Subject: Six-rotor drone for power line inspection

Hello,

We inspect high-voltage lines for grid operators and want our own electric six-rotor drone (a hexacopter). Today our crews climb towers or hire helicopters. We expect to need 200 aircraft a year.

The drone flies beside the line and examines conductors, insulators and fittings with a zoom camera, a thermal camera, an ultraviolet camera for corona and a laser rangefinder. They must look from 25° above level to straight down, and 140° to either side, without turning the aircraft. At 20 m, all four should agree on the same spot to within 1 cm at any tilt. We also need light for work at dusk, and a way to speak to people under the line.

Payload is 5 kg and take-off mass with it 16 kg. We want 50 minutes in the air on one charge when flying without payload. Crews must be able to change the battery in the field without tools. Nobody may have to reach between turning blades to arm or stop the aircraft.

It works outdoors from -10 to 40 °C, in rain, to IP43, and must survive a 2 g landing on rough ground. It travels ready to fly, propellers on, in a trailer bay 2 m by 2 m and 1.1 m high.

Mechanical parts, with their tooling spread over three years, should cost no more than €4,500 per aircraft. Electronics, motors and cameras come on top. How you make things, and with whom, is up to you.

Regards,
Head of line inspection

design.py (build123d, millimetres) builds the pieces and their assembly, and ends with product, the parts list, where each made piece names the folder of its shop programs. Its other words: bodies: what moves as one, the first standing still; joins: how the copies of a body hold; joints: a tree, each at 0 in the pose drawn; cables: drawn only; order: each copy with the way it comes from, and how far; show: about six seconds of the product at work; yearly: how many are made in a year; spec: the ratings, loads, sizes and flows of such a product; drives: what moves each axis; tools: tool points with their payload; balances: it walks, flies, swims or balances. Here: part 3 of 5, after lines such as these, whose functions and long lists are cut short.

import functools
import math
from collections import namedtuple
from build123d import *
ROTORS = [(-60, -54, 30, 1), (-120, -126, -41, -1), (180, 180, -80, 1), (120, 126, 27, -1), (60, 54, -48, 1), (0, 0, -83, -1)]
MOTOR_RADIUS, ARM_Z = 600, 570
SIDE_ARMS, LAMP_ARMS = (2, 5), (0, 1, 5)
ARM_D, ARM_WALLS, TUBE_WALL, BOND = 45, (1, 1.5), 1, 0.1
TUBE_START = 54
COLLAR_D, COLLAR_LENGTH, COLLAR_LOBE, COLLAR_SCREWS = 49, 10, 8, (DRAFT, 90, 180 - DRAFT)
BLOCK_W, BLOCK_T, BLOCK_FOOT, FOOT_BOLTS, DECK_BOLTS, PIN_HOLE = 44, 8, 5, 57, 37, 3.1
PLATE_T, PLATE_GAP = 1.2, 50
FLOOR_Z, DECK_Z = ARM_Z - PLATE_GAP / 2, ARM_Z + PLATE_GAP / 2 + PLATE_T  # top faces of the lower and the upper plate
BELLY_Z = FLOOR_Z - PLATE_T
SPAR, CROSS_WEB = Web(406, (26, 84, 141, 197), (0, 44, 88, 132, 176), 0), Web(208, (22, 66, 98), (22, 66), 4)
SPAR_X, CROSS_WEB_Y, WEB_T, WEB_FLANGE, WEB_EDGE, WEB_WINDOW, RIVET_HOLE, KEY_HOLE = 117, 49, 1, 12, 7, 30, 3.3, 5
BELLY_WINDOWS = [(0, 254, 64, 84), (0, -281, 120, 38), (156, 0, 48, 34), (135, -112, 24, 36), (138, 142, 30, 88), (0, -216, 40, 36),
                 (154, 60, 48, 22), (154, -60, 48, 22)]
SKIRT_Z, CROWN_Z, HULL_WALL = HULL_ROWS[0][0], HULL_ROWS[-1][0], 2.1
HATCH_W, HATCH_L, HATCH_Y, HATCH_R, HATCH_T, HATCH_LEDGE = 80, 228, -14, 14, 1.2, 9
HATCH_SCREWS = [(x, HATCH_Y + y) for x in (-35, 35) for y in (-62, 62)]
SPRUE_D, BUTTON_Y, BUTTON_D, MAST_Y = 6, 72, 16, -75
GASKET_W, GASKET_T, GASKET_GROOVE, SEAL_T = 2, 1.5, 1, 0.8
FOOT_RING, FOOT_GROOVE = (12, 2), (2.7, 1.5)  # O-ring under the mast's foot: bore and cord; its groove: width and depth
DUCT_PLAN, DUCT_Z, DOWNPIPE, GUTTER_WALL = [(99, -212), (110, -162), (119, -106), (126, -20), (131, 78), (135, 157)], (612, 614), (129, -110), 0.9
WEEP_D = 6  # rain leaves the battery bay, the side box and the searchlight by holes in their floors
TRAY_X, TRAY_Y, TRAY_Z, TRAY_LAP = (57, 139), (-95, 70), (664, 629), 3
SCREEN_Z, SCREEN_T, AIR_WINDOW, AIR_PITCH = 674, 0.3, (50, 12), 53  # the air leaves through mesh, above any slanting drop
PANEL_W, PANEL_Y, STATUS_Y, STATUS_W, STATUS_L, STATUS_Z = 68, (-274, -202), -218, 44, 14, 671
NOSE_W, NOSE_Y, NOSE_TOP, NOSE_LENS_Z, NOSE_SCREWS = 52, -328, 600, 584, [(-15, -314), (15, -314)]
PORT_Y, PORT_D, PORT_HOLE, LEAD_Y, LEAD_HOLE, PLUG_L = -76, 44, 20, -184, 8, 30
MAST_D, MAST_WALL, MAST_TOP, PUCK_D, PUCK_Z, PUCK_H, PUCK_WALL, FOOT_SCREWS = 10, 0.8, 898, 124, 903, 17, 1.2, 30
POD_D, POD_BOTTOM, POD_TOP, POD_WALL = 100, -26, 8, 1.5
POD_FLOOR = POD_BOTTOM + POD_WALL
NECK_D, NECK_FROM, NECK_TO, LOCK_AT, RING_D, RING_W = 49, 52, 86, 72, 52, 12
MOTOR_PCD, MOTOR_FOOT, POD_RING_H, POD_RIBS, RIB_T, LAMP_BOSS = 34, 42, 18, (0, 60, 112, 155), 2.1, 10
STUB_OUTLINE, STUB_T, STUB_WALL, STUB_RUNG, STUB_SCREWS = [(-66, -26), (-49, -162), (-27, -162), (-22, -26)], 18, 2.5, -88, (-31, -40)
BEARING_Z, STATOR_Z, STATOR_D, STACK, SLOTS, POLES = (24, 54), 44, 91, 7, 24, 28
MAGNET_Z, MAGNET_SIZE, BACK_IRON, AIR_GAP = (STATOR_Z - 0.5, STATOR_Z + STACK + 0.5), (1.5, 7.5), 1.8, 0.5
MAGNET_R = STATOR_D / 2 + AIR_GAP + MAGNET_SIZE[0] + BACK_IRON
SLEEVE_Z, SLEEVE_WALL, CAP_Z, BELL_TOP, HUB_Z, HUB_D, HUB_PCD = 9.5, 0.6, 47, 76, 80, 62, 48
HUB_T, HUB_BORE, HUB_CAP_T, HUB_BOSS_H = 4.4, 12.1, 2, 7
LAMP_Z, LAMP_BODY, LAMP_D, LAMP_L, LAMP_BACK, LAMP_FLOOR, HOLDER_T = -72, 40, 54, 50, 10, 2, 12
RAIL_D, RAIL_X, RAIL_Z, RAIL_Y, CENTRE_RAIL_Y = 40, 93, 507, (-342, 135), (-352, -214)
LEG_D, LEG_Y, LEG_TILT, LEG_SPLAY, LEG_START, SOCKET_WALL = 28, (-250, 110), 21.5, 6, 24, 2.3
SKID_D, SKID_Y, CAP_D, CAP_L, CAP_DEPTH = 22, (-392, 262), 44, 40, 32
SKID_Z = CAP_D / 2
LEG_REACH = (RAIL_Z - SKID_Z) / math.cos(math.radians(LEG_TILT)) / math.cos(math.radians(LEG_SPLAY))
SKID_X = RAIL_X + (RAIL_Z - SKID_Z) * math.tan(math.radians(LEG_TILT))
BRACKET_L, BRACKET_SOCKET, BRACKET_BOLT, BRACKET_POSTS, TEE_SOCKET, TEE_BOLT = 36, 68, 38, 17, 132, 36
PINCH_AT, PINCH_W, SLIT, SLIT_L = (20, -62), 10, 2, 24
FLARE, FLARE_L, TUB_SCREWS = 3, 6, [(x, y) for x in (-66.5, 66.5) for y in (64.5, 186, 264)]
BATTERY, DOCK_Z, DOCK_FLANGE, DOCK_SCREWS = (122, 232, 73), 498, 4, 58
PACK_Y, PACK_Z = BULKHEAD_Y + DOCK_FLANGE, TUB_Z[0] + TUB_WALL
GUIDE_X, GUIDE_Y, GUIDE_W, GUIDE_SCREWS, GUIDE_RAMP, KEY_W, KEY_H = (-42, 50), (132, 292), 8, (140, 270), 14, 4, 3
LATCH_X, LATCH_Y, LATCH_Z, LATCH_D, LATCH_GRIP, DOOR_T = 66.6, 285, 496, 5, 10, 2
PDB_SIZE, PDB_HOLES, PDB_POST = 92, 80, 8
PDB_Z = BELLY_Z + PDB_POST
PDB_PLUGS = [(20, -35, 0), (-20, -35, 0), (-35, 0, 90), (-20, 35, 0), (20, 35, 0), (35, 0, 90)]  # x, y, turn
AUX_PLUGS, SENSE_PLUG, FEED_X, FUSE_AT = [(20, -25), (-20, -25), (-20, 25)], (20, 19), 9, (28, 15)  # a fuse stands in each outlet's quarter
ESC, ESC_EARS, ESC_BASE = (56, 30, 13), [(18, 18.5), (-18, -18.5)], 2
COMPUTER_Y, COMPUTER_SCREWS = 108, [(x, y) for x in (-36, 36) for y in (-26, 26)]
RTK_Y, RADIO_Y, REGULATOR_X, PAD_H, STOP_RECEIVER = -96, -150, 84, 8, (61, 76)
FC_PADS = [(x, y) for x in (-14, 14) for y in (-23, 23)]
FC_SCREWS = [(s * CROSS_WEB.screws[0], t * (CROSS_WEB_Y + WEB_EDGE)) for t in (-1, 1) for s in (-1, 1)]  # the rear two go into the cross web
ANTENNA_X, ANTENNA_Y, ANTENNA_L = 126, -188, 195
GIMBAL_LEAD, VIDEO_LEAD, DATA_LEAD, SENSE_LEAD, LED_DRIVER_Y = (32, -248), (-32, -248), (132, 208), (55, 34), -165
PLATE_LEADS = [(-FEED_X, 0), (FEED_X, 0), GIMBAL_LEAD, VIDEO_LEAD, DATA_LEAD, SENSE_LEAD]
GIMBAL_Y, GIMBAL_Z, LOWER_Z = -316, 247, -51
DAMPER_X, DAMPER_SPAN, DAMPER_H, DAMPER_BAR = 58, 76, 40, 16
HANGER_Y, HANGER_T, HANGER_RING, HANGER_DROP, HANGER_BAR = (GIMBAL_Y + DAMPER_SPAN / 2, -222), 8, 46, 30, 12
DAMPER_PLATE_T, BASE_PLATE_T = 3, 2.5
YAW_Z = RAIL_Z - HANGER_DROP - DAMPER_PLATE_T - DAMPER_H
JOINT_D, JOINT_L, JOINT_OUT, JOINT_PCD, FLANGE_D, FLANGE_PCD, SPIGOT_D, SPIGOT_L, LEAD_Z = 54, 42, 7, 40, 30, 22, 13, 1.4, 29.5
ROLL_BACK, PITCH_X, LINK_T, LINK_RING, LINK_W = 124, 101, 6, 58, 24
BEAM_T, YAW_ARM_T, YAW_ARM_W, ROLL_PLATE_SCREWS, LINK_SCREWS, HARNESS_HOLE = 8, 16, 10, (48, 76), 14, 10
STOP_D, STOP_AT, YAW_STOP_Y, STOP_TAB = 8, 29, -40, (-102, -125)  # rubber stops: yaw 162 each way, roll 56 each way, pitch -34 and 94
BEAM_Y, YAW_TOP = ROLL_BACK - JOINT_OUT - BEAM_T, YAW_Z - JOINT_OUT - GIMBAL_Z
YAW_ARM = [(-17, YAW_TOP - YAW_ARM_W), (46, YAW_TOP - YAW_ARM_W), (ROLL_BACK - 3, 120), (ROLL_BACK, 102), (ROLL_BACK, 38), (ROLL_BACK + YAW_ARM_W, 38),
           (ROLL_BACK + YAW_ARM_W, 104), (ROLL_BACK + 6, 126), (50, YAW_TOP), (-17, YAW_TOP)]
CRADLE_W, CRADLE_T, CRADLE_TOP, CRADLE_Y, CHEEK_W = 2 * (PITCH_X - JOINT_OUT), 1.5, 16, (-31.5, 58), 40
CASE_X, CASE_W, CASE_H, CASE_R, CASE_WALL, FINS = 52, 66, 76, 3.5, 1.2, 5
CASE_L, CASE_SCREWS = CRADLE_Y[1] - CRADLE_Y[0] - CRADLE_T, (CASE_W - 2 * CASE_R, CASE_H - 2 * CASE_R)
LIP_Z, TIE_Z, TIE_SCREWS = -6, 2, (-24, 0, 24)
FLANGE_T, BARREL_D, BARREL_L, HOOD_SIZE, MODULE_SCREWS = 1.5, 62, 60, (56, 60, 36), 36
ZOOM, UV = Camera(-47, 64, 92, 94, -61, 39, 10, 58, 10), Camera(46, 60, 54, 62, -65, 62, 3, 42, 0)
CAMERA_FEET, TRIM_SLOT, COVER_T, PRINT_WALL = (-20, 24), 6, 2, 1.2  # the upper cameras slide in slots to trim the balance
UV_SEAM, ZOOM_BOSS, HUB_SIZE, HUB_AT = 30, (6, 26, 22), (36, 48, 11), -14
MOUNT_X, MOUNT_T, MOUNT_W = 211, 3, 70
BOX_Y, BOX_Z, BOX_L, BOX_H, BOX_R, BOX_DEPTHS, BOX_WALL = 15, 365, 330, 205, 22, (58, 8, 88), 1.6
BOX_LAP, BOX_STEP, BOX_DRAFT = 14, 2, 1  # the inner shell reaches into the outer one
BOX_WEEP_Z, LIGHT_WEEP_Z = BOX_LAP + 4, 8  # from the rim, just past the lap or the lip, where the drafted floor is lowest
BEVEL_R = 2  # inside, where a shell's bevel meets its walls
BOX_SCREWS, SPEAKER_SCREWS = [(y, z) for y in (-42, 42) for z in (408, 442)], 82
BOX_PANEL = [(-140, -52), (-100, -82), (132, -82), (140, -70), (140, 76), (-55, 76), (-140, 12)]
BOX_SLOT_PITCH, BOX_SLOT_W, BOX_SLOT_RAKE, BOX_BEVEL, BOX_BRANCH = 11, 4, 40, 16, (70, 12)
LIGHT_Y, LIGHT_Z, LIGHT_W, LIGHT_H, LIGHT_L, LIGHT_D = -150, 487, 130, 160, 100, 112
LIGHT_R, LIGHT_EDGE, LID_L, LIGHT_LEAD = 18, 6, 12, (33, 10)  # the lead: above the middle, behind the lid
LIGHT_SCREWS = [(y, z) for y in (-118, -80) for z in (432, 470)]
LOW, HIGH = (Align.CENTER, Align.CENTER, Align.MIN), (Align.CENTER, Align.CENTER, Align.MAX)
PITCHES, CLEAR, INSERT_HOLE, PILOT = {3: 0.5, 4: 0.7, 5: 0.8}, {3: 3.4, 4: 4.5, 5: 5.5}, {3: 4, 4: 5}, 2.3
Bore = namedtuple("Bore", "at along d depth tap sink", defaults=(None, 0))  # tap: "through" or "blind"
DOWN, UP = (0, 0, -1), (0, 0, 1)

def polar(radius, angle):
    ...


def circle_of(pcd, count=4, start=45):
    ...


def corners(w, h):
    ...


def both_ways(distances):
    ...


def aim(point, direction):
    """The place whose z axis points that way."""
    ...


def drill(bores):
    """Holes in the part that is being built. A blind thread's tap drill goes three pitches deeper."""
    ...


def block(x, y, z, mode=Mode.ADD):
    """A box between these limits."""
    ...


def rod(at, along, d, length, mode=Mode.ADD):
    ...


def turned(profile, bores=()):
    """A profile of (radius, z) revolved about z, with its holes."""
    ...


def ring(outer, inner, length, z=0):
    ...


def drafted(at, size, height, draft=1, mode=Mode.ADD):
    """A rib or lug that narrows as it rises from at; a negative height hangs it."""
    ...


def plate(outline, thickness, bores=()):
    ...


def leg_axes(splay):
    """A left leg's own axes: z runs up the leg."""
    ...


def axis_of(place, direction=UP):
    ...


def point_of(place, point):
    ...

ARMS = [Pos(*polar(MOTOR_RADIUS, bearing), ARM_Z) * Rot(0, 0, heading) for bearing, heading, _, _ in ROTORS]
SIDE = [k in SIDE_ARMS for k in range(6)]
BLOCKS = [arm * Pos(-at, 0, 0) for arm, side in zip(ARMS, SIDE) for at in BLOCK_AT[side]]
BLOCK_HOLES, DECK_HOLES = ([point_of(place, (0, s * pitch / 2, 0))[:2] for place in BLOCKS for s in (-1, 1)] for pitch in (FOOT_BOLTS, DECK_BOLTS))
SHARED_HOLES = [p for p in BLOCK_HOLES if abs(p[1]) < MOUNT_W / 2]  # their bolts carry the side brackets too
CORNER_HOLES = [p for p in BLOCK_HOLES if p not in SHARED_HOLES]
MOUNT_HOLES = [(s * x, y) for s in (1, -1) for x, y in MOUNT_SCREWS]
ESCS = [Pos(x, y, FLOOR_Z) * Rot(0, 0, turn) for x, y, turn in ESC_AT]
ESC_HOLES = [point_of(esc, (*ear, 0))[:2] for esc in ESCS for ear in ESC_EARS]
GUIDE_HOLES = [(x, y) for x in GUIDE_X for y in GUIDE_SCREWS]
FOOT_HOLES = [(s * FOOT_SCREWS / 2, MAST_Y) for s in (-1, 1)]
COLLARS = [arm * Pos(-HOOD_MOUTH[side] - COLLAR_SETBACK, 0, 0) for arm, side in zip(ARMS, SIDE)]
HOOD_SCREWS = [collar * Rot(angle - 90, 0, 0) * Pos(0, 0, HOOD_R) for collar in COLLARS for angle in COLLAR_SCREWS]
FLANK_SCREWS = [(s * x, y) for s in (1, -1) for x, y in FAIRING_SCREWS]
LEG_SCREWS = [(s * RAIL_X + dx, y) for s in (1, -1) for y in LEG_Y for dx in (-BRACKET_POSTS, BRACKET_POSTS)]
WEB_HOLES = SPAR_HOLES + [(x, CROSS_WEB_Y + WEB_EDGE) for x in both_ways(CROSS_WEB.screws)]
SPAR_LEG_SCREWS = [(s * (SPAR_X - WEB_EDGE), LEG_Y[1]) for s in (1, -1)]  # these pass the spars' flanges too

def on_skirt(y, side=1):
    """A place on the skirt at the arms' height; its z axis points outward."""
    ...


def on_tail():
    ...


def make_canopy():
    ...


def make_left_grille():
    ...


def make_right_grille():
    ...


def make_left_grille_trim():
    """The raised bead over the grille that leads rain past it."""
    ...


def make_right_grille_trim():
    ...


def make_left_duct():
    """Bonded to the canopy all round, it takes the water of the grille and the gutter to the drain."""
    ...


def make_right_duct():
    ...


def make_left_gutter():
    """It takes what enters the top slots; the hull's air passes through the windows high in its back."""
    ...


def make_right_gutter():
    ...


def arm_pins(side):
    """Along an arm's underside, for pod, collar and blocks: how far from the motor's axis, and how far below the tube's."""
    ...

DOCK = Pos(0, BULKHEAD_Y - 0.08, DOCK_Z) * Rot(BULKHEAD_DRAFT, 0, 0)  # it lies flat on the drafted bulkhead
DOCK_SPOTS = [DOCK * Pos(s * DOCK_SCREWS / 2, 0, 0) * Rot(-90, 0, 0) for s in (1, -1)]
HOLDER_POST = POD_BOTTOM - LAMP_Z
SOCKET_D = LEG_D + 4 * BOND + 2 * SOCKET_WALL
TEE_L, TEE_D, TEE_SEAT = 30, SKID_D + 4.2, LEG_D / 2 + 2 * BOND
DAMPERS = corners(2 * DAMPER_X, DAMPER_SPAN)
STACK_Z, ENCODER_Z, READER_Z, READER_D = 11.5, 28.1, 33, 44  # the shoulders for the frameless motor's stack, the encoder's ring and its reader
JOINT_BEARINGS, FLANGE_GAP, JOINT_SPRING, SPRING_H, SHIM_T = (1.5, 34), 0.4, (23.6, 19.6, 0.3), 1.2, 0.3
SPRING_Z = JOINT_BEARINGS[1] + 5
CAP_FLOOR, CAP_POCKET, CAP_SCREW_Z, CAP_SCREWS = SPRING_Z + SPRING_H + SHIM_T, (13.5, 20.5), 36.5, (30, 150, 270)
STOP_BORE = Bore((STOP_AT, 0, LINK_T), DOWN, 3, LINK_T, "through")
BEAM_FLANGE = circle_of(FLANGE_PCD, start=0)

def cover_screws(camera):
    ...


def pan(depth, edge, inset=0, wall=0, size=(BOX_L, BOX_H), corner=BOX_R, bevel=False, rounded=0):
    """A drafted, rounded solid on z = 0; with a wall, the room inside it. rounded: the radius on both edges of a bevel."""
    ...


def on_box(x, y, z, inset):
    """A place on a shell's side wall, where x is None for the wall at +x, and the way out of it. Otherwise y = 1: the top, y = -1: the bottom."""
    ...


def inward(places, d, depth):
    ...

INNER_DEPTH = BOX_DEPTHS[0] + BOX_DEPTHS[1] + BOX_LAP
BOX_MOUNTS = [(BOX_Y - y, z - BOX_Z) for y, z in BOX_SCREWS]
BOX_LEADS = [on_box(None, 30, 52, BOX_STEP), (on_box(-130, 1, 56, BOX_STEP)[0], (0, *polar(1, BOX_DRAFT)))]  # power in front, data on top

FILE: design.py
LAP_SCREWS = [(-110, -1), (110, -1), (0, 1)]  # two below and one on top
LAP_INSERTS, LAP_HOLES = ([on_box(x, side, BOX_LAP / 2, inset) for x, side in LAP_SCREWS] for inset in (BOX_STEP, 0))
INNER_BORES = inward(BOX_LEADS, LEAD_HOLE, 3) + inward(LAP_INSERTS, INSERT_HOLE[3], 5)
OUTER_BORES = inward(LAP_HOLES, CLEAR[3], 2) + inward([on_box(0, -1, BOX_WEEP_Z, 0)], WEEP_D, 2)
MOUNT_BORES = [Bore((x, y, INNER_DEPTH), DOWN, PILOT, 9) for x, y in BOX_MOUNTS]


def inner_room():
    """Less the bosses for the bracket, their ribs, and pads for the outer shell's screws."""
    with BuildPart() as room:
        add(pan(INNER_DEPTH, 10, BOX_STEP, BOX_WALL))
        with Locations(*[(x, y, INNER_DEPTH - 9) for x, y in BOX_MOUNTS]):
            Cone(3.1, 3.3, 8, align=LOW, mode=Mode.SUBTRACT)
        for y in {y for _, y in BOX_MOUNTS}:
            drafted((10, y, INNER_DEPTH - 1), (240, 1.2), -6, mode=Mode.SUBTRACT)
        for x, side in LAP_SCREWS:
            drafted((x, side * (BOX_H / 2 - BOX_STEP), INNER_DEPTH - 1), (9, 10.4), 1 - INNER_DEPTH, mode=Mode.SUBTRACT)
            fillet([e for e in room.edges(Select.NEW) if e.center().Z > 1], BOX_WALL / 2)
    return room.part


def make_box_inner_shell():
    """z runs from its rim to the bracket, x forward and y up."""
    with BuildPart() as shell:
        add(pan(INNER_DEPTH, 10, BOX_STEP))
        add(inner_room(), mode=Mode.SUBTRACT)
        drill(MOUNT_BORES + INNER_BORES)
    return shell.part


def make_box_band():
    """The bumper round the inner shell, against which the outer shell stops."""
    inset = BOX_STEP + BOX_LAP * math.tan(math.radians(BOX_DRAFT)) - 2 * BOND
    with BuildPart() as band:
        with BuildSketch():
            RectangleRounded(BOX_L + 1.2, BOX_H + 1.2, BOX_R + 0.6)
            RectangleRounded(BOX_L - 2 * inset, BOX_H - 2 * inset, BOX_R - inset, mode=Mode.SUBTRACT)
        extrude(amount=BOX_DEPTHS[1])
    return band.part


def box_slots():
    """Raked slots in a band above, a band below and a few between."""
    rake = math.tan(math.radians(BOX_SLOT_RAKE))
    with BuildSketch() as slots:
        for first, count, low, high in ((-82, 15, 22, 66), (-130, 6, -42, 16), (-56, 15, -72, -38), (-24, 2, -24, 8), (56, 1, -26, 4)):
            for x in (first + k * BOX_SLOT_PITCH for k in range(count)):
                with Locations((x + rake * (high - low) / 2, (low + high) / 2)):
                    SlotOverall((high - low) * math.hypot(1, rake), BOX_SLOT_W, rotation=90 - BOX_SLOT_RAKE)
    return slots.sketch


def outer_face():
    """The outer shell's outside, with its panel line and slots."""
    depth = BOX_DEPTHS[2]
    with BuildPart() as shell:
        add(pan(depth, BOX_BEVEL, bevel=True))
        with BuildSketch(Plane.XY.offset(depth)) as seam:
            Polygon(*BOX_PANEL, align=None)
            fillet(seam.vertices(), 8)
            offset(amount=-2, mode=Mode.SUBTRACT)
            with Locations(BOX_BRANCH):
                Rectangle(BOX_PANEL[3][0] - 1 - BOX_BRANCH[0], 2, align=(Align.MIN, Align.CENTER))
        extrude(amount=-0.4, mode=Mode.SUBTRACT)
        extrude(Pos(0, 0, depth) * box_slots(), amount=-BOX_WALL, mode=Mode.SUBTRACT)
    return shell.part


def outer_room():
    """Less the bosses for the loudspeaker."""
    bosses = [(x, y, BOX_DEPTHS[2] - 10) for x, y in corners(SPEAKER_SCREWS, SPEAKER_SCREWS)]
    with BuildPart() as room:
        add(pan(BOX_DEPTHS[2], BOX_BEVEL, wall=BOX_WALL, bevel=True, rounded=BEVEL_R))
        with Locations(*bosses):
            Cone(2.8, 3, 9, align=LOW, mode=Mode.SUBTRACT)
            Cylinder(PILOT / 2, 8, align=LOW)
    return room.part


def make_box_outer_shell():
    """z runs from the band outward, x rearward and y up."""
    with BuildPart() as shell:
        add(outer_face())
        add(outer_room(), mode=Mode.SUBTRACT)
        drill(OUTER_BORES)
    return shell.part


LIGHT_DEPTH = LIGHT_L - LID_L
LIGHT_FLANK = Pos(-LIGHT_W / 2, 0, 0) * Rot(0, BOX_DRAFT, 0)  # the housing's leaning wall, which lies on the bracket
LIGHT_MOUNTS = [(z - LIGHT_Z, y - LIGHT_Y - LID_L) for y, z in LIGHT_SCREWS]
LIGHT_BORES = [Bore(point_of(LIGHT_FLANK, (0, *at)), tuple(axis_of(LIGHT_FLANK, (1, 0, 0))), d, depth)
               for at, d, depth in [(LIGHT_LEAD, LEAD_HOLE, 3), *[(at, INSERT_HOLE[3], 5) for at in LIGHT_MOUNTS]]]
LIGHT_WEEP = Bore((0, -LIGHT_H / 2, LIGHT_WEEP_Z), (0, 1, 0), WEEP_D, 2)


def light_pan(depth, wall=0, rounded=0):
    return pan(depth, LIGHT_EDGE, wall=wall, size=(LIGHT_W, LIGHT_H), corner=LIGHT_R, bevel=True, rounded=rounded)


def light_outside():
    """With the cooling slots and the lamp's screw holes in its back."""
    with BuildPart() as housing:
        add(light_pan(LIGHT_DEPTH))
        with BuildSketch(Plane.XY.offset(LIGHT_DEPTH)):
            with GridLocations(14, 96, 7, 2):
                SlotOverall(32, 7, rotation=90)
            with GridLocations(0, MODULE_SCREWS, 1, 2):
                Circle(CLEAR[3] / 2)
        extrude(amount=-BOX_WALL, mode=Mode.SUBTRACT)
    return housing.part


def light_room():
    """Less two pads for the bracket's inserts."""
    with BuildPart() as room:
        add(light_pan(LIGHT_DEPTH, BOX_WALL, BEVEL_R))
        for y in {y for y, _ in LIGHT_MOUNTS}:
            drafted((-LIGHT_W / 2, y, LIGHT_DEPTH - 1), (11.2, 11), 14 - LIGHT_DEPTH, mode=Mode.SUBTRACT)
            fillet(room.edges(Select.NEW).sort_by(Axis.X)[:-1], BOX_WALL / 2)  # all but where the pad runs out on the bevel
    return room.part


def make_searchlight_housing():
    """z runs from its rim to its back, y is up."""
    with BuildPart() as housing:
        add(light_outside())
        add(light_room(), mode=Mode.SUBTRACT)
        drill([*LIGHT_BORES, LIGHT_WEEP])
    return housing.part


def make_searchlight_lid():
    """Its lip reaches into the housing."""
    lip = BOX_WALL + 3 * BOND
    with BuildPart() as lid:
        add(light_pan(LID_L))
        for inset, top, mode in ((lip, 0, Mode.ADD), (lip + PRINT_WALL, 1.5, Mode.SUBTRACT)):
            with BuildSketch(Plane.XY.offset(-3)):
                RectangleRounded(LIGHT_W - 2 * inset, LIGHT_H - 2 * inset, LIGHT_R - inset)
            extrude(amount=top + 3, mode=mode)
        add(Pos(0, 0, 1.5) * light_pan(LID_L - 1.5, PRINT_WALL), mode=Mode.SUBTRACT)
        drill([Bore((0, 0, LID_L), DOWN, LIGHT_D, 2)])
    return lid.part


LIGHT_BEZEL = [(54.5, -3), (LIGHT_D / 2 - 0.6, -3), (LIGHT_D / 2 - 0.15, -2.5), (LIGHT_D / 2 - 0.15, 0), (61, 0), (61, 4), (59.5, 5.5), (52.5, 5.5), (51, 4), (51, 3),
               (54.5, 3)]


def make_searchlight_bezel():
    return turned(LIGHT_BEZEL)


# ---------------------------------------------------------------- bought parts
def screw(d, length, head):
    """head: the head's profile from the shank up; it has a hexagon socket."""
    top = head[-1][1]
    with BuildPart() as part:
        add(turned([(0, -length), (0.38 * d, -length), (d / 2, 0.12 * d - length), *head, (0, top)]))
        with BuildSketch(Plane.XY.offset(top)):
            RegularPolygon(0.36 * d, 6)
        extrude(amount=-0.35 * d, mode=Mode.SUBTRACT)
    return part.part


def button_screw(d, length):
    return screw(d, length, [(d / 2, 0), (0.95 * d, 0), (0.95 * d, 0.12 * d), (0.72 * d, 0.4 * d), (0.42 * d, 0.55 * d)])


def cap_screw(d, length):
    r = {3: 2.75, 4: 3.5}[d]
    return screw(d, length, [(d / 2, 0), (r, 0), (r, 0.9 * d), (r - 0.1 * d, d)])


def sunk_screw(d, length):
    return screw(d, length, [(d / 2, -0.62 * d), (1.12 * d, 0)])


def set_screw(d, length):
    return screw(d, length, [(d / 2, 0)])


def tapping_screw(length):
    with BuildPart() as part:
        add(turned([(0, -length), (0.3, -length), (1.45, 2.3 - length), (1.45, 0), (2.75, 0), (2.75, 1.4), (1.8, 2.4), (0, 2.4)]))
        for turn in (0, 90):
            with Locations((0, 0, 2.4)):
                Box(3, 0.7, 2, rotation=(0, 0, turn), mode=Mode.SUBTRACT)
    return part.part


def hex_nut(d, flats, height):
    with BuildPart() as nut:
        with BuildSketch():
            RegularPolygon(flats / 2, 6, major_radius=False)
            Circle(d / 2, mode=Mode.SUBTRACT)
        extrude(amount=height)
    return nut.part


def circlip(groove, width, lug):
    with BuildPart() as clip:
        with BuildSketch():
            Circle(groove / 2 + width)
            Rectangle(10, groove / 2 + lug, align=(Align.CENTER, Align.MAX))
            Circle(groove / 2 + lug, mode=Mode.INTERSECT)
            Circle(groove / 2, mode=Mode.SUBTRACT)
            Rectangle(3.3, groove, align=(Align.CENTER, Align.MAX), mode=Mode.SUBTRACT)
        extrude(amount=1)
    return clip.part


def grommet(hole, bore, panel):
    """Its panel lies under z = 0."""
    r = hole / 2
    return turned([(bore / 2, 1.5), (r + 1.5, 1.5), (r + 1.5, 0), (r, 0), (r, -panel), (r + 1.5, -panel), (r + 1.5, -panel - 1.5), (bore / 2, -panel - 1.5)])


def push_in_bush(hole, bore, wall):
    """Its collar stands on z = 0; its shank is 0.5 thicker than the hole."""
    r = hole / 2
    return turned([(bore / 2, 1), (r + 0.8, 1), (r + 0.8, 0), (r + 0.25, 0), (r + 0.25, 0.5 - wall), (r - 0.25, -wall), (bore / 2, -wall)])


def blind_rivet(grip):
    """As set; its head stands on z = 0."""
    return turned([(0, 0.4), (1, 0.4), (1, 1.3), (2.2, 1.05), (3.35, 0.45), (3.35, 0), (1.6, 0), (1.6, -grip),
                   (2.3, -grip - 0.3), (2.3, -grip - 1.5), (1.5, -grip - 4.4), (0, -grip - 4.4)])


def module(w, length, h, fins=0, bores=()):
    """A cased unit that stands on z = 0."""
    with BuildPart() as unit:
        with BuildSketch():
            RectangleRounded(w, length, 2)
        extrude(amount=h)
        chamfer(unit.edges().group_by(Axis.Z)[-1], 0.8)
        if fins:
            with Locations((w / 5, 0, h)):
                with GridLocations(0, (length - 6) / fins, 1, fins):
                    Box(w / 2, 2, 5, mode=Mode.SUBTRACT)
        drill(bores)
    return unit.part


PUSH_BUTTON = [(0, -22), (8, -22), (8, 0), (9.5, 0), (9.5, 2), (7, 3), (7, 7), (5, 9), (0, 9)]
BARB = [(5.7, -2.6), (6.4, -1.5), (6, -1.5), (6, 0)]  # of a plug that snaps into a 12 mm hole
MODULE_BORES = [Bore((0, s * MODULE_SCREWS / 2, 0), UP, 3, 6) for s in (-1, 1)]


def camera_module(w, h, body, lens, length):
    with BuildPart() as camera:
        add(module(w, h, body, bores=MODULE_BORES))
        Cylinder(lens / 2, length, align=LOW)
        drill(MODULE_BORES)
    return camera.part


def belly_screen(k, bores=()):
    """Mesh that laps one of the lower plate's windows all round."""
    _, _, w, length = BELLY_WINDOWS[k]
    with BuildSketch() as outline:
        RectangleRounded(w + 4, length + 4, 8)
    return plate(outline.sketch, SCREEN_T, bores)


def pane(w, h, corner=3):
    with BuildSketch() as outline:
        RectangleRounded(w, h, corner)
    return plate(outline.sketch, 2)


def reflector(throat, mouth, depth):
    with BuildPart() as cup:
        add(turned([(0, 0), (throat + 1.5, 0), (0.72 * mouth, 0.5 * depth), (mouth, depth - 1.5), (mouth, depth), (0, depth)]))
        for z, r in ((0, throat), (0.5 * depth, 0.72 * mouth - 1), (depth, mouth - 0.8)):
            with BuildSketch(Plane.XY.offset(z)):
                RegularPolygon(r, 14)
        loft(ruled=True, mode=Mode.SUBTRACT)
    return cup.part


@functools.cache
def make_motor_stator():
    with BuildPart() as stator:
        with BuildSketch(Plane.XY.offset(STATOR_Z)):
            Circle(STATOR_D / 2)
            Circle(STATOR_D / 2 - 1.5, mode=Mode.SUBTRACT)
            with PolarLocations(STATOR_D / 2, SLOTS, 180 / SLOTS):
                Rectangle(6, 2, mode=Mode.SUBTRACT)
            with PolarLocations(39, SLOTS):
                Rectangle(11, 3.2)
            Circle(34)
            Circle(31.5, mode=Mode.SUBTRACT)
            with PolarLocations(23, 6):
                Rectangle(18, 2)
        extrude(amount=STACK)
        add(ring(30, 26.5, STACK, STATOR_Z))
    return stator.part


def make_motor_winding():
    with BuildPart() as winding:
        with BuildSketch(Plane.YZ.offset(35), mode=Mode.PRIVATE) as coil:
            with Locations((0, STATOR_Z + STACK / 2)):
                SlotOverall(STACK + 8, 7.6, rotation=90)
                Rectangle(3.2, STACK, mode=Mode.SUBTRACT)
        one = extrude(coil.sketch, amount=8.5, mode=Mode.PRIVATE)
        with PolarLocations(0, SLOTS):
            add(one)
        add(ring(82, 72, 2, STATOR_Z - 5))
    return winding.part


def make_magnet_ring():
    with BuildPart() as magnets:
        with BuildSketch(Plane.XY.offset(MAGNET_Z[0])):
            Circle(MAGNET_R)
            Circle(MAGNET_R - BACK_IRON, mode=Mode.SUBTRACT)
            with PolarLocations(STATOR_D / 2 + AIR_GAP, POLES):
                Rectangle(MAGNET_SIZE[0] + 0.1, MAGNET_SIZE[1], align=(Align.MIN, Align.CENTER))
        extrude(amount=MAGNET_Z[1] - MAGNET_Z[0])
    return magnets.part


def o_ring(bore, cord):
    with BuildPart() as seal:
        Torus((bore + cord) / 2, cord / 2)
    return seal.part


def make_joint_spring():
    """Three waves at their working height."""
    (outer, inner, t), wave = JOINT_SPRING, (SPRING_H - JOINT_SPRING[2]) / 2
    rims = [Edge.make_spline([(*polar(d / 2, angle), wave + polar(wave, 3 * angle)[0]) for angle in range(0, 360, 10)], periodic=True) for d in (inner, outer)]
    with BuildPart() as spring:
        extrude(Face.make_surface_from_curves(*rims), amount=t, dir=UP)
    return spring.part


def make_joint_stator():
    """A stack of 50 x 14 with its end windings."""
    with BuildPart() as stator:
        add(ring(50, 35, 14, STACK_Z))
        add(ring(46.8, 37.6, 22, STACK_Z - 4))
    return stator.part


def make_gimbal_damper():
    """Wire rope looped through two bars: soft, and it cannot tear off. A stud above, a tapped hole below."""
    with BuildPart() as damper:
        with Locations((0, 0, 0), (0, 0, DAMPER_H - 8)):
            Box(12, DAMPER_BAR, 8, align=LOW)
        with Locations(*[Pos(0, y, DAMPER_H / 2) * Rot(90, 0, 0) for y in (-6.5, -3.5, 3.5, 6.5)]):
            Torus(DAMPER_H / 2 - 4, 0.6)
        rod((0, 0, DAMPER_H), UP, 4, 10)
        drill([Bore((0, 0, 0), UP, 4, 8)])
    return damper.part


def make_speed_controller():
    with BuildPart() as esc:
        add(module(*ESC, fins=6))
        with Locations(*[(x, 0.9 * y) for x, y in ESC_EARS]):
            Box(8, 10, ESC_BASE, align=LOW)
        drill([Bore((x, y, 0), UP, CLEAR[3], ESC_BASE) for x, y in ESC_EARS])
    return esc.part


def make_current_sensor():
    """A ring round the plus lead, on a foot that stands on z = 0."""
    with BuildPart() as sensor:
        block((-11, 19), (-11, 11), (3, 11))
        block((10, 19), (-11, 11), (0, 3))
        drill([Bore((0, 0, 0), UP, 9, 11)])
    return sensor.part


def make_battery():
    with BuildPart() as pack:
        Box(*BATTERY, align=LOW)
        fillet(pack.edges().filter_by(Axis.Y), 5)
        block((-12, 12), (BATTERY[1] / 2, BATTERY[1] / 2 + 2.5), (16, 56))  # its pull strap, folded flat
        with Locations(*[(x, 0, BATTERY[2]) for x in GUIDE_X]):
            Box(KEY_W + 2.6, BATTERY[1], KEY_H, align=HIGH, mode=Mode.SUBTRACT)
    return pack.part


def make_battery_dock():
    with BuildPart() as dock:
        block((-DOCK_SCREWS / 2 - 5, DOCK_SCREWS / 2 + 5), (0, DOCK_FLANGE - 0.1), (-14, 14))
        block((-20.1, 20.1), (-12, 0), (-10.1, 10.1))
        drill([Bore((s * DOCK_SCREWS / 2, DOCK_FLANGE - 0.1, 0), (0, -1, 0), CLEAR[3], DOCK_FLANGE, sink=6.9) for s in (1, -1)])
    return dock.part


def make_door_pin():
    """Its two balls, which fall back while its button is pressed, are drawn as a ring."""
    r, balls = LATCH_D / 2, -LATCH_GRIP - 1
    return turned([(0, balls - 5), (r - 0.6, balls - 5), (r, balls - 4), (r, balls - 1), (r + 0.5, balls), (r, balls + 1), (r, 0), (4, 0), (4, 11), (7, 13), (7, 15),
                   (2.5, 15), (2.5, 19), (0, 19)])


def make_computer():
    with BuildPart() as computer:
        add(module(84, 64, 28, bores=[Bore((x, y, 0), UP, 3, 6) for x, y in COMPUTER_SCREWS]))
        add(ring(44, 16, 6, 22), mode=Mode.SUBTRACT)
        with Locations((0, 0, 25)):
            with PolarLocations(14, 7):
                Box(14, 1, 5, rotation=(35, 0, 0))
    return computer.part

def make_speaker():
    with BuildPart() as speaker:
        extrude(Face.make_rect(96, 96), amount=-2)
        add(turned([(0, -2), (44, -2), (22, -24), (22, -34), (0, -34)]))
        add(turned([(0, 0), (0, -12), (10, -16), (41, 0)]), mode=Mode.SUBTRACT)
        drill([Bore((x, y, 0), DOWN, CLEAR[3], 2) for x, y in corners(SPEAKER_SCREWS, SPEAKER_SCREWS)])
    return speaker.part


def make_searchlight_lamp():
    with BuildPart() as lamp:
        Cylinder(22, 7, align=LOW)
        with Locations((0, 0, 6)):
            with PolarLocations(27, 24):
                Box(38, 0.7, 36, align=LOW)
        Cylinder(9, 44, align=LOW)
        drill(MODULE_BORES)
    return lamp.part


def make_data_connector():
    """An inline connector in a clip round the arm, along z."""
    with BuildPart() as connector:
        add(ring(ARM_D + 2, ARM_D - 0.08, 6, -3))
        block((-ARM_D, 0), (-15, 15), (-3, 3), Mode.SUBTRACT)
        rod((ARM_D / 2 + 8, 0, -13), UP, 15.4, 26)
    return connector.part


# ---------------------------------------------------------------- where each copy stands
FORWARD, FLIP = Rot(90, 0, 0), Rot(180, 0, 0)  # FORWARD: z to the nose, y up
INWARD = Plane((0, 0, 0), x_dir=(0, 0, 1), z_dir=(-1, 0, 0)).location  # along an arm, x up
ALONG = Plane((0, 0, 0), x_dir=(0, 1, 0), z_dir=(1, 0, 0)).location  # z along x, y up
HUBS = [Pos(*polar(MOTOR_RADIUS, bearing), ARM_Z) * Rot(0, 0, angle) for bearing, _, angle, _ in ROTORS]
LAMPS = [Pos(ARMS[k].position) * Pos(0, LAMP_BACK, LAMP_Z) * FORWARD for k in LAMP_ARMS]
# Legs: front left, rear left, front right, rear right
LEG_SPLAYS = (-LEG_SPLAY, LEG_SPLAY, LEG_SPLAY, -LEG_SPLAY)
BRACKETS = [Pos(s * RAIL_X, y, RAIL_Z) * Rot(0, 0, 90 - 90 * s) for s in (1, -1) for y in LEG_Y]
LEGS = [bracket * leg_axes(splay) * Pos(0, 0, -LEG_REACH) for bracket, splay in zip(BRACKETS, LEG_SPLAYS)]
LEG_BOLTS = [leg * Rot(0, 0, 180 * (k > 1)) * Pos(0, 0, z) * FORWARD for k, leg in enumerate(LEGS) for z in (TEE_BOLT, LEG_REACH - BRACKET_BOLT)]
PINCH_BOLTS = [leg * Pos(PINCH_AT[0], 0, LEG_REACH + PINCH_AT[1]) * Rot(0, 0, 180 * (k > 1)) * FORWARD for k, leg in enumerate(LEGS)]
SKID_BOLTS = [leg * Rot(0, 90, 0) for leg in LEGS]
RAILS = [Pos(s * RAIL_X, RAIL_Y[1], RAIL_Z) * FORWARD for s in (1, -1)]
HANGERS = [Pos(0, y + HANGER_T / 2, RAIL_Z) * FORWARD for y in HANGER_Y]
GIMBAL = Pos(0, GIMBAL_Y, GIMBAL_Z)
JOINTS = [Pos(0, GIMBAL_Y, YAW_Z), GIMBAL * Pos(0, ROLL_BACK, 0) * Rot(-90, 0, 0) * Rot(0, 0, -90), GIMBAL * Pos(PITCH_X, 0, 0) * Rot(0, 90, 0),
          GIMBAL * Pos(-PITCH_X, 0, 0) * Rot(0, -90, 0)]
LINKS = [GIMBAL * Plane((0, ROLL_BACK, 0), x_dir=UP, z_dir=(0, -1, 0)).location,
         *[GIMBAL * Plane((s * PITCH_X, 0, 0), x_dir=(0, 1, 0), z_dir=(-s, 0, 0)).location for s in (1, -1)]]
SHAFTS = [*JOINTS[:2], *[joint * Rot(0, 0, 45) for joint in JOINTS[2:]]]
BEAM = GIMBAL * Pos(0, BEAM_Y + BEAM_T, 0) * FORWARD
UPPER_CAMERAS = [GIMBAL * Pos(camera.x, camera.back, camera.z) * FORWARD for camera in (ZOOM, UV)]
LOWER_CAMERAS = [GIMBAL * Pos(x, CRADLE_Y[1] - CRADLE_T, LOWER_Z) * FORWARD for x in (-CASE_X, CASE_X)]
TIES = [case * Pos(x, TIE_Z - LOWER_Z, CASE_L) for case in LOWER_CAMERAS for x in TIE_SCREWS]
BOX_INNER = Plane((MOUNT_X + INNER_DEPTH, BOX_Y, BOX_Z), x_dir=(0, -1, 0), z_dir=(-1, 0, 0)).location
BOX_OUTER = Pos(MOUNT_X + sum(BOX_DEPTHS[:2]), BOX_Y, BOX_Z) * ALONG
LIGHT_WALL = Pos(-MOUNT_X, LIGHT_Y + LID_L, LIGHT_Z) * FORWARD * Rot(0, 180, 0)
LIGHT_CASE = LIGHT_WALL * LIGHT_FLANK.inverse()
LIGHT = LIGHT_CASE * Pos(0, 0, LIGHT_DEPTH) * Rot(0, 180, 0)
PORT, TAIL, LEADS = on_skirt(PORT_Y), on_tail(), [on_skirt(LEAD_Y), on_skirt(LEAD_Y, -1)]
SOCKETS = [*LEADS, BOX_INNER * aim(*BOX_LEADS[1])]
DATA_CLIP = ARMS[4] * Pos(-170, 0, 0) * Rot(120, 0, 0) * INWARD
DAMPER_Z = RAIL_Z - HANGER_DROP - DAMPER_PLATE_T
SPARS = [Rot(0, 0, turn) * Pos(SPAR_X, 0, ARM_Z) * ALONG for turn in (0, 180)]
CROSS = Pos(0, CROSS_WEB_Y, ARM_Z) * FORWARD
FC_Z, PDB_TOP = DECK_Z + PAD_H + PLATE_T, PDB_Z + 1.6
HERE = [Location()]


def on(places, *moves):
    """Each of the moves, on each of the places."""
    return [place * move for place in places for move in moves]


def spots(points, z, turn=Location()):
    return [Pos(x, y, z) * turn for x, y in points]


def window_spots(*windows):
    """On these windows of the lower plate, left and right; the right screens are turned over."""
    return [Pos(s * x, y, FLOOR_Z + SCREEN_T * (s < 0)) * Rot(0, 90 - 90 * s, 0)
            for k in windows for x, y, *_ in [BELLY_WINDOWS[k]] for s in ((1, -1) if x else (1,))]


def up(z):
    return Pos(0, 0, z)


MODULE_SPOTS = spots([bore.at[:2] for bore in MODULE_BORES], 0, FLIP)
AT = {
    "Canopy": HERE, "Left grille": HERE, "Right grille": HERE, "Left grille trim": HERE, "Right grille trim": HERE, "Indicator panel": HERE,
    "Status board": [Pos(0, STATUS_Y, STATUS_Z)], "Indicator window": [Pos(0, STATUS_Y, CROWN_Z - 2)],
    "Left gutter": HERE, "Right gutter": HERE, "Gutter screen": [Pos(x, sum(TRAY_Y) / 2, SCREEN_Z) * ALONG for x in (TRAY_X[0] - SCREEN_T, -TRAY_X[0])],
    "Left duct": HERE, "Right duct": HERE, "Drain hose": [Pos(s * DOWNPIPE[0], DOWNPIPE[1], BELLY_Z) for s in (1, -1)],
    "Hood washer": HOOD_SCREWS, "Hood screw": on(HOOD_SCREWS, up(0.8)), "Port bezel": [PORT], "Range sensor": [PORT],
    "Lead socket": SOCKETS, "Lead plug": SOCKETS, "Socket nut": [place * FLIP * up(wall) for place, wall in zip(SOCKETS, (HULL_WALL + 0.1, HULL_WALL + 0.1, BOX_WALL))],
    "Hatch gasket": [up(CROWN_Z - HATCH_T - GASKET_GROOVE)],
    "Hatch": [up(CROWN_Z - HATCH_T)], "Hatch screw": spots(HATCH_SCREWS, CROWN_Z + SEAL_T),
    "Sealing washer": [*spots(HATCH_SCREWS, CROWN_Z), *spots(FOOT_HOLES, CROWN_Z + 6)], "Foot seal": [Pos(0, MAST_Y, CROWN_Z + FOOT_GROOVE[1] / 2)],
    "Power button": [Pos(0, BUTTON_Y, CROWN_Z)], "Arming button": [TAIL],  # below the blades
    "Button nut": [Pos(0, BUTTON_Y, CROWN_Z - HATCH_T - 3), TAIL * up(-HULL_WALL - 3.3)],
    "Mast foot": [Pos(0, MAST_Y, CROWN_Z)], "Foot screw": spots(FOOT_HOLES, CROWN_Z + 6 + SEAL_T), "Foot nut": spots(FOOT_HOLES, CROWN_Z - HATCH_T, FLIP),
    "Mast": [Pos(0, MAST_Y, CROWN_Z + 2)], "Antenna base": [Pos(0, MAST_Y, PUCK_Z)], "GNSS antenna": [Pos(0, MAST_Y, PUCK_Z + PUCK_WALL)],
    "Radome": [Pos(0, MAST_Y, PUCK_Z + 2)],
    "Nose camera housing": HERE, "Chin fairing": HERE, "Nose screw": spots(NOSE_SCREWS, BELLY_Z - 2, FLIP),
    "Nose camera": [Pos(0, NOSE_Y + 2, NOSE_LENS_Z) * FORWARD], "Nose bezel": [Pos(0, NOSE_Y, NOSE_LENS_Z) * FORWARD],
    "Lower plate": [up(BELLY_Z)], "Upper plate": [up(DECK_Z - PLATE_T)],
    "Tail screen": window_spots(0), "Nose screen": window_spots(1), "Arm screen": window_spots(2, 6, 7),  # one size for the six beside the side arms
    "Hose screen": window_spots(3), "Flank screen": window_spots(4), "Belly screen": window_spots(5),
    "Spar": SPARS, "Cross web": [CROSS], "Web rivet": spots(WEB_HOLES, BELLY_Z, FLIP), "Web screw, thread lock": spots([p for p in WEB_HOLES if p not in FC_SCREWS], DECK_Z),
    "Web grommet": [*[spar * Pos(s * x, SPAR.rise, 0) for spar, s in zip(SPARS, (-1, 1)) for x in (SPAR.windows[0], SPAR.windows[-1])],
                    *[CROSS * Pos(x, CROSS_WEB.rise, 0) for x in both_ways(CROSS_WEB.windows[:1])]],
    "Arm block": on(BLOCKS, ALONG * up(-BLOCK_T / 2)), "Deck screw, thread lock": spots(DECK_HOLES, DECK_Z),
    "Block screw": spots(CORNER_HOLES, FLOOR_Z + BLOCK_FOOT), "Bracket bolt": spots(SHARED_HOLES, FLOOR_Z + BLOCK_FOOT), "Mount bolt": spots(MOUNT_HOLES, FLOOR_Z),
    "Clinch nut": [*spots(CORNER_HOLES + ESC_HOLES, BELLY_Z, FLIP), *spots(SHARED_HOLES + MOUNT_HOLES, BELLY_Z - MOUNT_T, FLIP), *spots(FC_SCREWS[:2], DECK_Z - PLATE_T, FLIP),
                   *spots(WEB_HOLES, DECK_Z - PLATE_T - WEB_T, FLIP), *[tie * FLIP * up(CRADLE_T) for tie in TIES]],
    "Root collar": on(COLLARS, ALONG * up(-COLLAR_LENGTH / 2)),
    "Corner arm": [arm * Pos(-TUBE_START, 0, 0) * INWARD for arm, side in zip(ARMS, SIDE) if not side],
    "Side arm": [arm * Pos(-TUBE_START, 0, 0) * INWARD for arm, side in zip(ARMS, SIDE) if side],
    "Lower shell": HERE, "Left fairing": HERE, "Right fairing": HERE, "Shell screw": spots(TUB_SCREWS + GUIDE_HOLES + FLANK_SCREWS, FLOOR_Z), "Battery door": HERE,
    "Door pin": [aim((s * LATCH_X, LATCH_Y, LATCH_Z), (s, 0, 0)) for s in (1, -1)], "Battery guide": [Pos(x, 0, 0) for x in GUIDE_X],
    "Battery": [Pos(0, PACK_Y + BATTERY[1] / 2, PACK_Z)], "Battery dock": [DOCK], "Current sensor": [Pos(FEED_X, 0, BELLY_Z) * FLIP],
    "Dock screw": on(DOCK_SPOTS, up(DOCK_FLANGE - 0.19)), "Dock nut": on(DOCK_SPOTS, FLIP * up(2.65)),
    "Plate grommet": spots(PLATE_LEADS, FLOOR_Z),
    "Board standoff": spots(corners(PDB_HOLES, PDB_HOLES), BELLY_Z), "Power board": [up(PDB_Z)], "Board screw": spots(corners(PDB_HOLES, PDB_HOLES), PDB_TOP),
    "Power plug": [Pos(x, y, PDB_TOP) * Rot(0, 0, turn) for x, y, turn in PDB_PLUGS], "Regulator plug": spots(AUX_PLUGS, PDB_TOP),
    "Sense plug": spots([SENSE_PLUG], PDB_TOP),
    "Speed controller": ESCS, "Controller screw": [*spots(ESC_HOLES, FLOOR_Z + ESC_BASE), *spots(FC_SCREWS, DECK_Z + PLATE_T)],
    "LED driver": [Pos(0, LED_DRIVER_Y, FLOOR_Z)],
    "Link antenna": spots([(ANTENNA_X, ANTENNA_Y), (-ANTENNA_X, ANTENNA_Y)], BELLY_Z),
    "Antenna nut": spots([(ANTENNA_X, ANTENNA_Y), (-ANTENNA_X, ANTENNA_Y)], FLOOR_Z),
    "Gel pad": spots(FC_PADS, DECK_Z + PLATE_T), "Controller plate": [up(DECK_Z)], "Flight controller": [up(FC_Z)],
    "Computer": [Pos(0, COMPUTER_Y, DECK_Z)], "Computer screw, thread lock": spots([(x, COMPUTER_Y + y) for x, y in COMPUTER_SCREWS], DECK_Z - PLATE_T, FLIP),
    "RTK receiver": [Pos(0, RTK_Y, DECK_Z)], "Radio": [Pos(0, RADIO_Y, DECK_Z)], "Stop receiver": [Pos(*STOP_RECEIVER, DECK_Z)],
    "Payload regulator": [Pos(REGULATOR_X, 0, DECK_Z)], "Avionics regulator": [Pos(-REGULATOR_X, 0, DECK_Z)],
    "Motor pod": ARMS, "Arm pin": [arm * Pos(-at, 0, -below) for arm, side in zip(ARMS, SIDE) for at, below in arm_pins(side)],
    "Arm ring": on(ARMS, Pos(RING_W / 2 - LOCK_AT, 0, 0) * INWARD),
    "Pod stub": on(ARMS, FORWARD), "Stub screw": on(ARMS, *spots([(x, 0) for x in STUB_SCREWS], POD_FLOOR)),
    "Stub nut": on(ARMS, *spots([(x, 0) for x in STUB_SCREWS], POD_BOTTOM - STUB_WALL, FLIP * Rot(0, 0, 90))),
    "Motor base": ARMS, "Motor screw, thread lock": on(ARMS, *spots(circle_of(MOTOR_PCD), POD_BOTTOM, FLIP)), "Motor stator": ARMS, "Motor winding": ARMS,
    "Motor bearing outer": on(ARMS, *map(up, BEARING_Z)), "Motor bearing inner": on(HUBS, *map(up, BEARING_Z)),
    "Motor shaft": HUBS, "Motor circlip": on(HUBS, up(BEARING_Z[0] - 1.05)), "Bell cap": HUBS, "Rotor sleeve": on(HUBS, up(SLEEVE_Z)), "Magnet ring": HUBS,
    "CCW propeller": on(HUBS[0::2], up(HUB_Z + HUB_T / 2)), "CW propeller": on(HUBS[1::2], up(HUB_Z + HUB_T / 2)),
    "Hub cap": on(HUBS, up(HUB_Z + HUB_T)), "Blade screw, thread lock": on(HUBS, *spots(circle_of(HUB_PCD), HUB_Z + HUB_T + HUB_CAP_T)),
    "Hub screw, thread lock": on(HUBS, up(HUB_Z + HUB_T + HUB_BOSS_H)),
    "Lamp holder": on(LAMPS, up(LAMP_BACK - HOLDER_T / 2)), "Holder screw": on(LAMPS, Pos(0, HOLDER_POST - 5, LAMP_BACK) * FORWARD), "Lamp housing": LAMPS,
    "Lamp set screw": on(LAMPS, Pos(0, -LAMP_BODY / 2 - 6, LAMP_BACK) * FORWARD),
    "Lamp LED": on(LAMPS, up(LAMP_FLOOR)), "Lamp reflector": on(LAMPS, up(21)), "Lamp glass": on(LAMPS, up(LAMP_L - 3)),
    "Leg bracket A": on(BRACKETS[0::3], Rot(0, -LEG_TILT, 0)), "Leg bracket B": on(BRACKETS[1:3], Rot(0, -LEG_TILT, 0)),
    "Bracket insert": spots(LEG_SCREWS, BELLY_Z), "Bracket screw": [Pos(*p, FLOOR_Z + WEB_T * (p in SPAR_LEG_SCREWS)) for p in LEG_SCREWS],
    "Leg": on(LEGS, up(LEG_START)), "Skid tee": [leg * Rot(0, 0, 180 * (splay > 0)) for leg, splay in zip(LEGS, LEG_SPLAYS)],
    "Leg bolt": on(LEG_BOLTS, up(SOCKET_D / 2)), "Leg nut": on(LEG_BOLTS, FLIP * up(SOCKET_D / 2)),
    "Pinch bolt": on(PINCH_BOLTS, up(PINCH_W / 2)), "Pinch nut": on(PINCH_BOLTS, FLIP * up(PINCH_W / 2)),
    "Skid bolt": on(SKID_BOLTS, up(TEE_D / 2)), "Skid nut": on(SKID_BOLTS, FLIP * up(TEE_D / 2)),
    "Skid": [Pos(s * SKID_X, SKID_Y[1], SKID_Z) * Rot(0, -s * LEG_TILT, 0) * FORWARD for s in (1, -1)],
    "Skid cap": [Pos(s * SKID_X, y, SKID_Z) * FORWARD * turn * up(-CAP_DEPTH) for s in (1, -1) for y, turn in zip(SKID_Y, (Location(), FLIP))],
    "Rail": RAILS, "Centre rail": [Pos(0, CENTRE_RAIL_Y[1], RAIL_Z) * FORWARD],
    "Rail end": [Pos(x, y, RAIL_Z) * FORWARD for x, y in ((RAIL_X, RAIL_Y[0]), (-RAIL_X, RAIL_Y[0]), (0, CENTRE_RAIL_Y[0]))],
    "Rail plug": [Pos(x, y, RAIL_Z) * FORWARD * FLIP for x, y in ((RAIL_X, RAIL_Y[1]), (-RAIL_X, RAIL_Y[1]), (0, CENTRE_RAIL_Y[1]))],
    "Rail hanger": HANGERS,
    "Damper plate": [Pos(0, GIMBAL_Y, DAMPER_Z)], "Damper plate screw": spots([(s * DAMPER_X, HANGER_Y[1]) for s in (1, -1)], DAMPER_Z, FLIP),
    "Gimbal damper": on([Pos(0, GIMBAL_Y, 0)], *spots(DAMPERS, DAMPER_Z - DAMPER_H)),
    "Damper nut": on([Pos(0, GIMBAL_Y, 0)], *spots(DAMPERS[0::2], DAMPER_Z + DAMPER_PLATE_T)),
    "Damper screw": on(JOINTS[:1], *spots(DAMPERS, -BASE_PLATE_T, FLIP)),
    "Gimbal base": [JOINTS[0] * up(-BASE_PLATE_T)], "Gimbal controller": [JOINTS[0] * Pos(0, 47, 0)], "Yaw grip": JOINTS[:1],
    "Yaw motor screw": on(JOINTS[:1], *spots(circle_of(JOINT_PCD), -BASE_PLATE_T, FLIP)),
    "Joint housing": JOINTS, "Joint stator": JOINTS, "Joint cap": JOINTS, "Encoder reader": on(JOINTS, up(READER_Z - 1.6)),
    "Joint spring": on(JOINTS, up(SPRING_Z)), "Spring shim": on(JOINTS, up(SPRING_Z + SPRING_H)),
    "Cap screw, thread lock": on(JOINTS, *[aim((*polar(JOINT_D / 2, a), CAP_SCREW_Z), (*polar(1, a), 0)) for a in CAP_SCREWS]),
    "Joint bearing outer": on(JOINTS, *map(up, JOINT_BEARINGS)), "Joint bearing inner": on(JOINTS, *map(up, JOINT_BEARINGS)),
    "Joint shaft": SHAFTS, "Joint circlip": on(JOINTS, up(6.55)), "Rotor hub": JOINTS,
    "Joint rotor": on(JOINTS, up(STACK_Z - 2)), "Encoder ring": on(JOINTS, up(ENCODER_Z)),
    "Slip ring stator": JOINTS[:1], "Slip ring rotor": JOINTS[:1], "Blanking plug": on(JOINTS[1:], up(JOINT_L)),
    "Lead bush": on(JOINTS, aim((0, JOINT_D / 2, LEAD_Z), (0, 1, 0))),
    "Yaw arm": [GIMBAL * ALONG * up(-YAW_ARM_T / 2)], "Yaw flange screw": [GIMBAL * Pos(0, s * FLANGE_PCD / 2, YAW_ARM[0][1]) * FLIP for s in (-1, 1)],
    "Harness bush": [GIMBAL * up(YAW_ARM[0][1]) * FLIP], "Roll driver": [GIMBAL * Pos(YAW_ARM_T / 2, ROLL_BACK + 8, 66) * ALONG],
    "Roll plate": LINKS[:1], "Roll plate screw": on(LINKS[:1], *spots([(x, 0) for x in ROLL_PLATE_SCREWS], LINK_T)),
    "Stop buffer": [JOINTS[0] * Pos(0, YAW_STOP_Y, -BASE_PLATE_T) * FLIP, *on(LINKS, Pos(STOP_BORE.at))], "Stop nut": [JOINTS[0] * Pos(0, YAW_STOP_Y, 0)],
    "Pitch arm": LINKS[1:], "Link screw": on(LINKS, *spots(circle_of(JOINT_PCD), LINK_T)),
    "Roll beam": [BEAM], "Roll flange screw": on([BEAM], *spots(BEAM_FLANGE, BEAM_T)),
    "Beam screw": on([BEAM], *spots(corners(2 * PITCH_X - LINK_T, LINK_SCREWS), 0, FLIP)), "Pitch driver": [GIMBAL * Pos(-58, BEAM_Y + BEAM_T / 2, LINK_W / 2)],
    "Cradle": [GIMBAL], "Cheek screw, thread lock": on(SHAFTS[2:], *spots(circle_of(FLANGE_PCD, start=0), -JOINT_OUT - CRADLE_T, FLIP)),
    "Camera hub": [GIMBAL * Pos(0, CRADLE_Y[1], HUB_AT) * FORWARD * FLIP],
    "Finned case": LOWER_CAMERAS, "Case screw": on(LOWER_CAMERAS, *spots(corners(*CASE_SCREWS), -CRADLE_T, FLIP), *spots(corners(*CASE_SCREWS), CASE_L + FLANGE_T)),
    "Tie screw, thread lock": on(TIES, up(FLANGE_T)), "Rangefinder flange": [LOWER_CAMERAS[0] * up(CASE_L)],
    "Rangefinder": LOWER_CAMERAS[:1], "Rangefinder hood": [LOWER_CAMERAS[0] * up(CASE_L)], "Rangefinder window": [LOWER_CAMERAS[0] * up(CASE_L + HOOD_SIZE[2] - 5)],
    "Thermal camera": LOWER_CAMERAS[1:], "Thermal flange": [LOWER_CAMERAS[1] * up(CASE_L)], "Lens barrel": [LOWER_CAMERAS[1] * up(CASE_L + FLANGE_T)],
    "Thermal window": [LOWER_CAMERAS[1] * up(CASE_L + FLANGE_T + BARREL_L - 6)],
    "Zoom case": UPPER_CAMERAS[:1], "Zoom camera": UPPER_CAMERAS[:1], "Zoom cover": [UPPER_CAMERAS[0] * up(-COVER_T)],
    "Zoom window": [UPPER_CAMERAS[0] * up(ZOOM.back - ZOOM.front - 9)],
    "UV case": UPPER_CAMERAS[1:], "UV camera": UPPER_CAMERAS[1:], "UV cover": [UPPER_CAMERAS[1] * up(-COVER_T)],
    "UV filter": [UPPER_CAMERAS[1] * up(UV.back - UV.front - 5)],
    "Camera shield": [GIMBAL * Pos(UV.x - UV.w / 2 - PLATE_T, 0, UV.z) * ALONG],
    "Cover screw": [place * spot for place, camera in zip(UPPER_CAMERAS, (ZOOM, UV)) for spot in spots(cover_screws(camera), -COVER_T, FLIP)],
    "Camera foot screw": on([GIMBAL], *spots([(camera.x, y) for camera in (ZOOM, UV) for y in CAMERA_FEET], CRADLE_TOP - CRADLE_T, FLIP)),
    "Module screw, thread lock": on([*on(UPPER_CAMERAS, up(-COVER_T)), *on(LOWER_CAMERAS, up(-CRADLE_T))], *MODULE_SPOTS), "Lamp screw": on([LIGHT], *MODULE_SPOTS),
    "Box bracket": HERE, "Searchlight bracket": [Rot(0, 0, 180)],
    "Mount screw": [aim((MOUNT_X - MOUNT_T, y, z), (-1, 0, 0)) for y, z in BOX_SCREWS],
    "Light insert": [aim((-MOUNT_X, y, z), (1, 0, 0)) for y, z in LIGHT_SCREWS], "Light screw": [aim((MOUNT_T - MOUNT_X, y, z), (1, 0, 0)) for y, z in LIGHT_SCREWS],
    "Box inner shell": [BOX_INNER], "Box band": [BOX_OUTER * up(-BOX_DEPTHS[1])], "Box outer shell": [BOX_OUTER],
    "Box insert": [BOX_INNER * aim(*place) for place in LAP_INSERTS], "Box screw": [BOX_OUTER * aim(*place) for place in LAP_HOLES],
    "Loudspeaker": [BOX_OUTER * up(BOX_DEPTHS[2] - 10)], "Speaker screw": on([BOX_OUTER], *spots(corners(SPEAKER_SCREWS, SPEAKER_SCREWS), BOX_DEPTHS[2] - 12, FLIP)),
    "Amplifier": [BOX_INNER * Pos(0, -15, INNER_DEPTH - BOX_WALL) * FLIP], "Data connector": [DATA_CLIP],
    "Case grommet": [BOX_INNER * aim(*BOX_LEADS[0]), LIGHT_WALL * aim((0, *LIGHT_LEAD), (-1, 0, 0))],
    "Searchlight housing": [LIGHT_CASE], "Searchlight lid": [LIGHT * up(LIGHT_DEPTH)], "Searchlight lamp": [LIGHT * up(BOX_WALL)],
    "Searchlight reflector": [LIGHT * up(BOX_WALL + 44.5)],
    "Searchlight glass": [LIGHT * up(LIGHT_L + 1)], "Searchlight bezel": [LIGHT * up(LIGHT_L)],
}


def copies_of(name, piece):
    return [place * piece for place in AT[name]]


if __name__ == "__main__":
    assembly = Compound(children=[
        *copies_of("Canopy", make_canopy()),  # Canopy
        *copies_of("Left grille", make_left_grille()),  # Left grille
        *copies_of("Right grille", make_right_grille()),  # Right grille
        *copies_of("Left grille trim", make_left_grille_trim()),  # Left grille trim
        *copies_of("Right grille trim", make_right_grille_trim()),  # Right grille trim
        *copies_of("Left gutter", make_left_gutter()),  # Left gutter
        *copies_of("Right gutter", make_right_gutter()),  # Right gutter
        *copies_of("Left duct", make_left_duct()),  # Left duct
        *copies_of("Right duct", make_right_duct()),  # Right duct
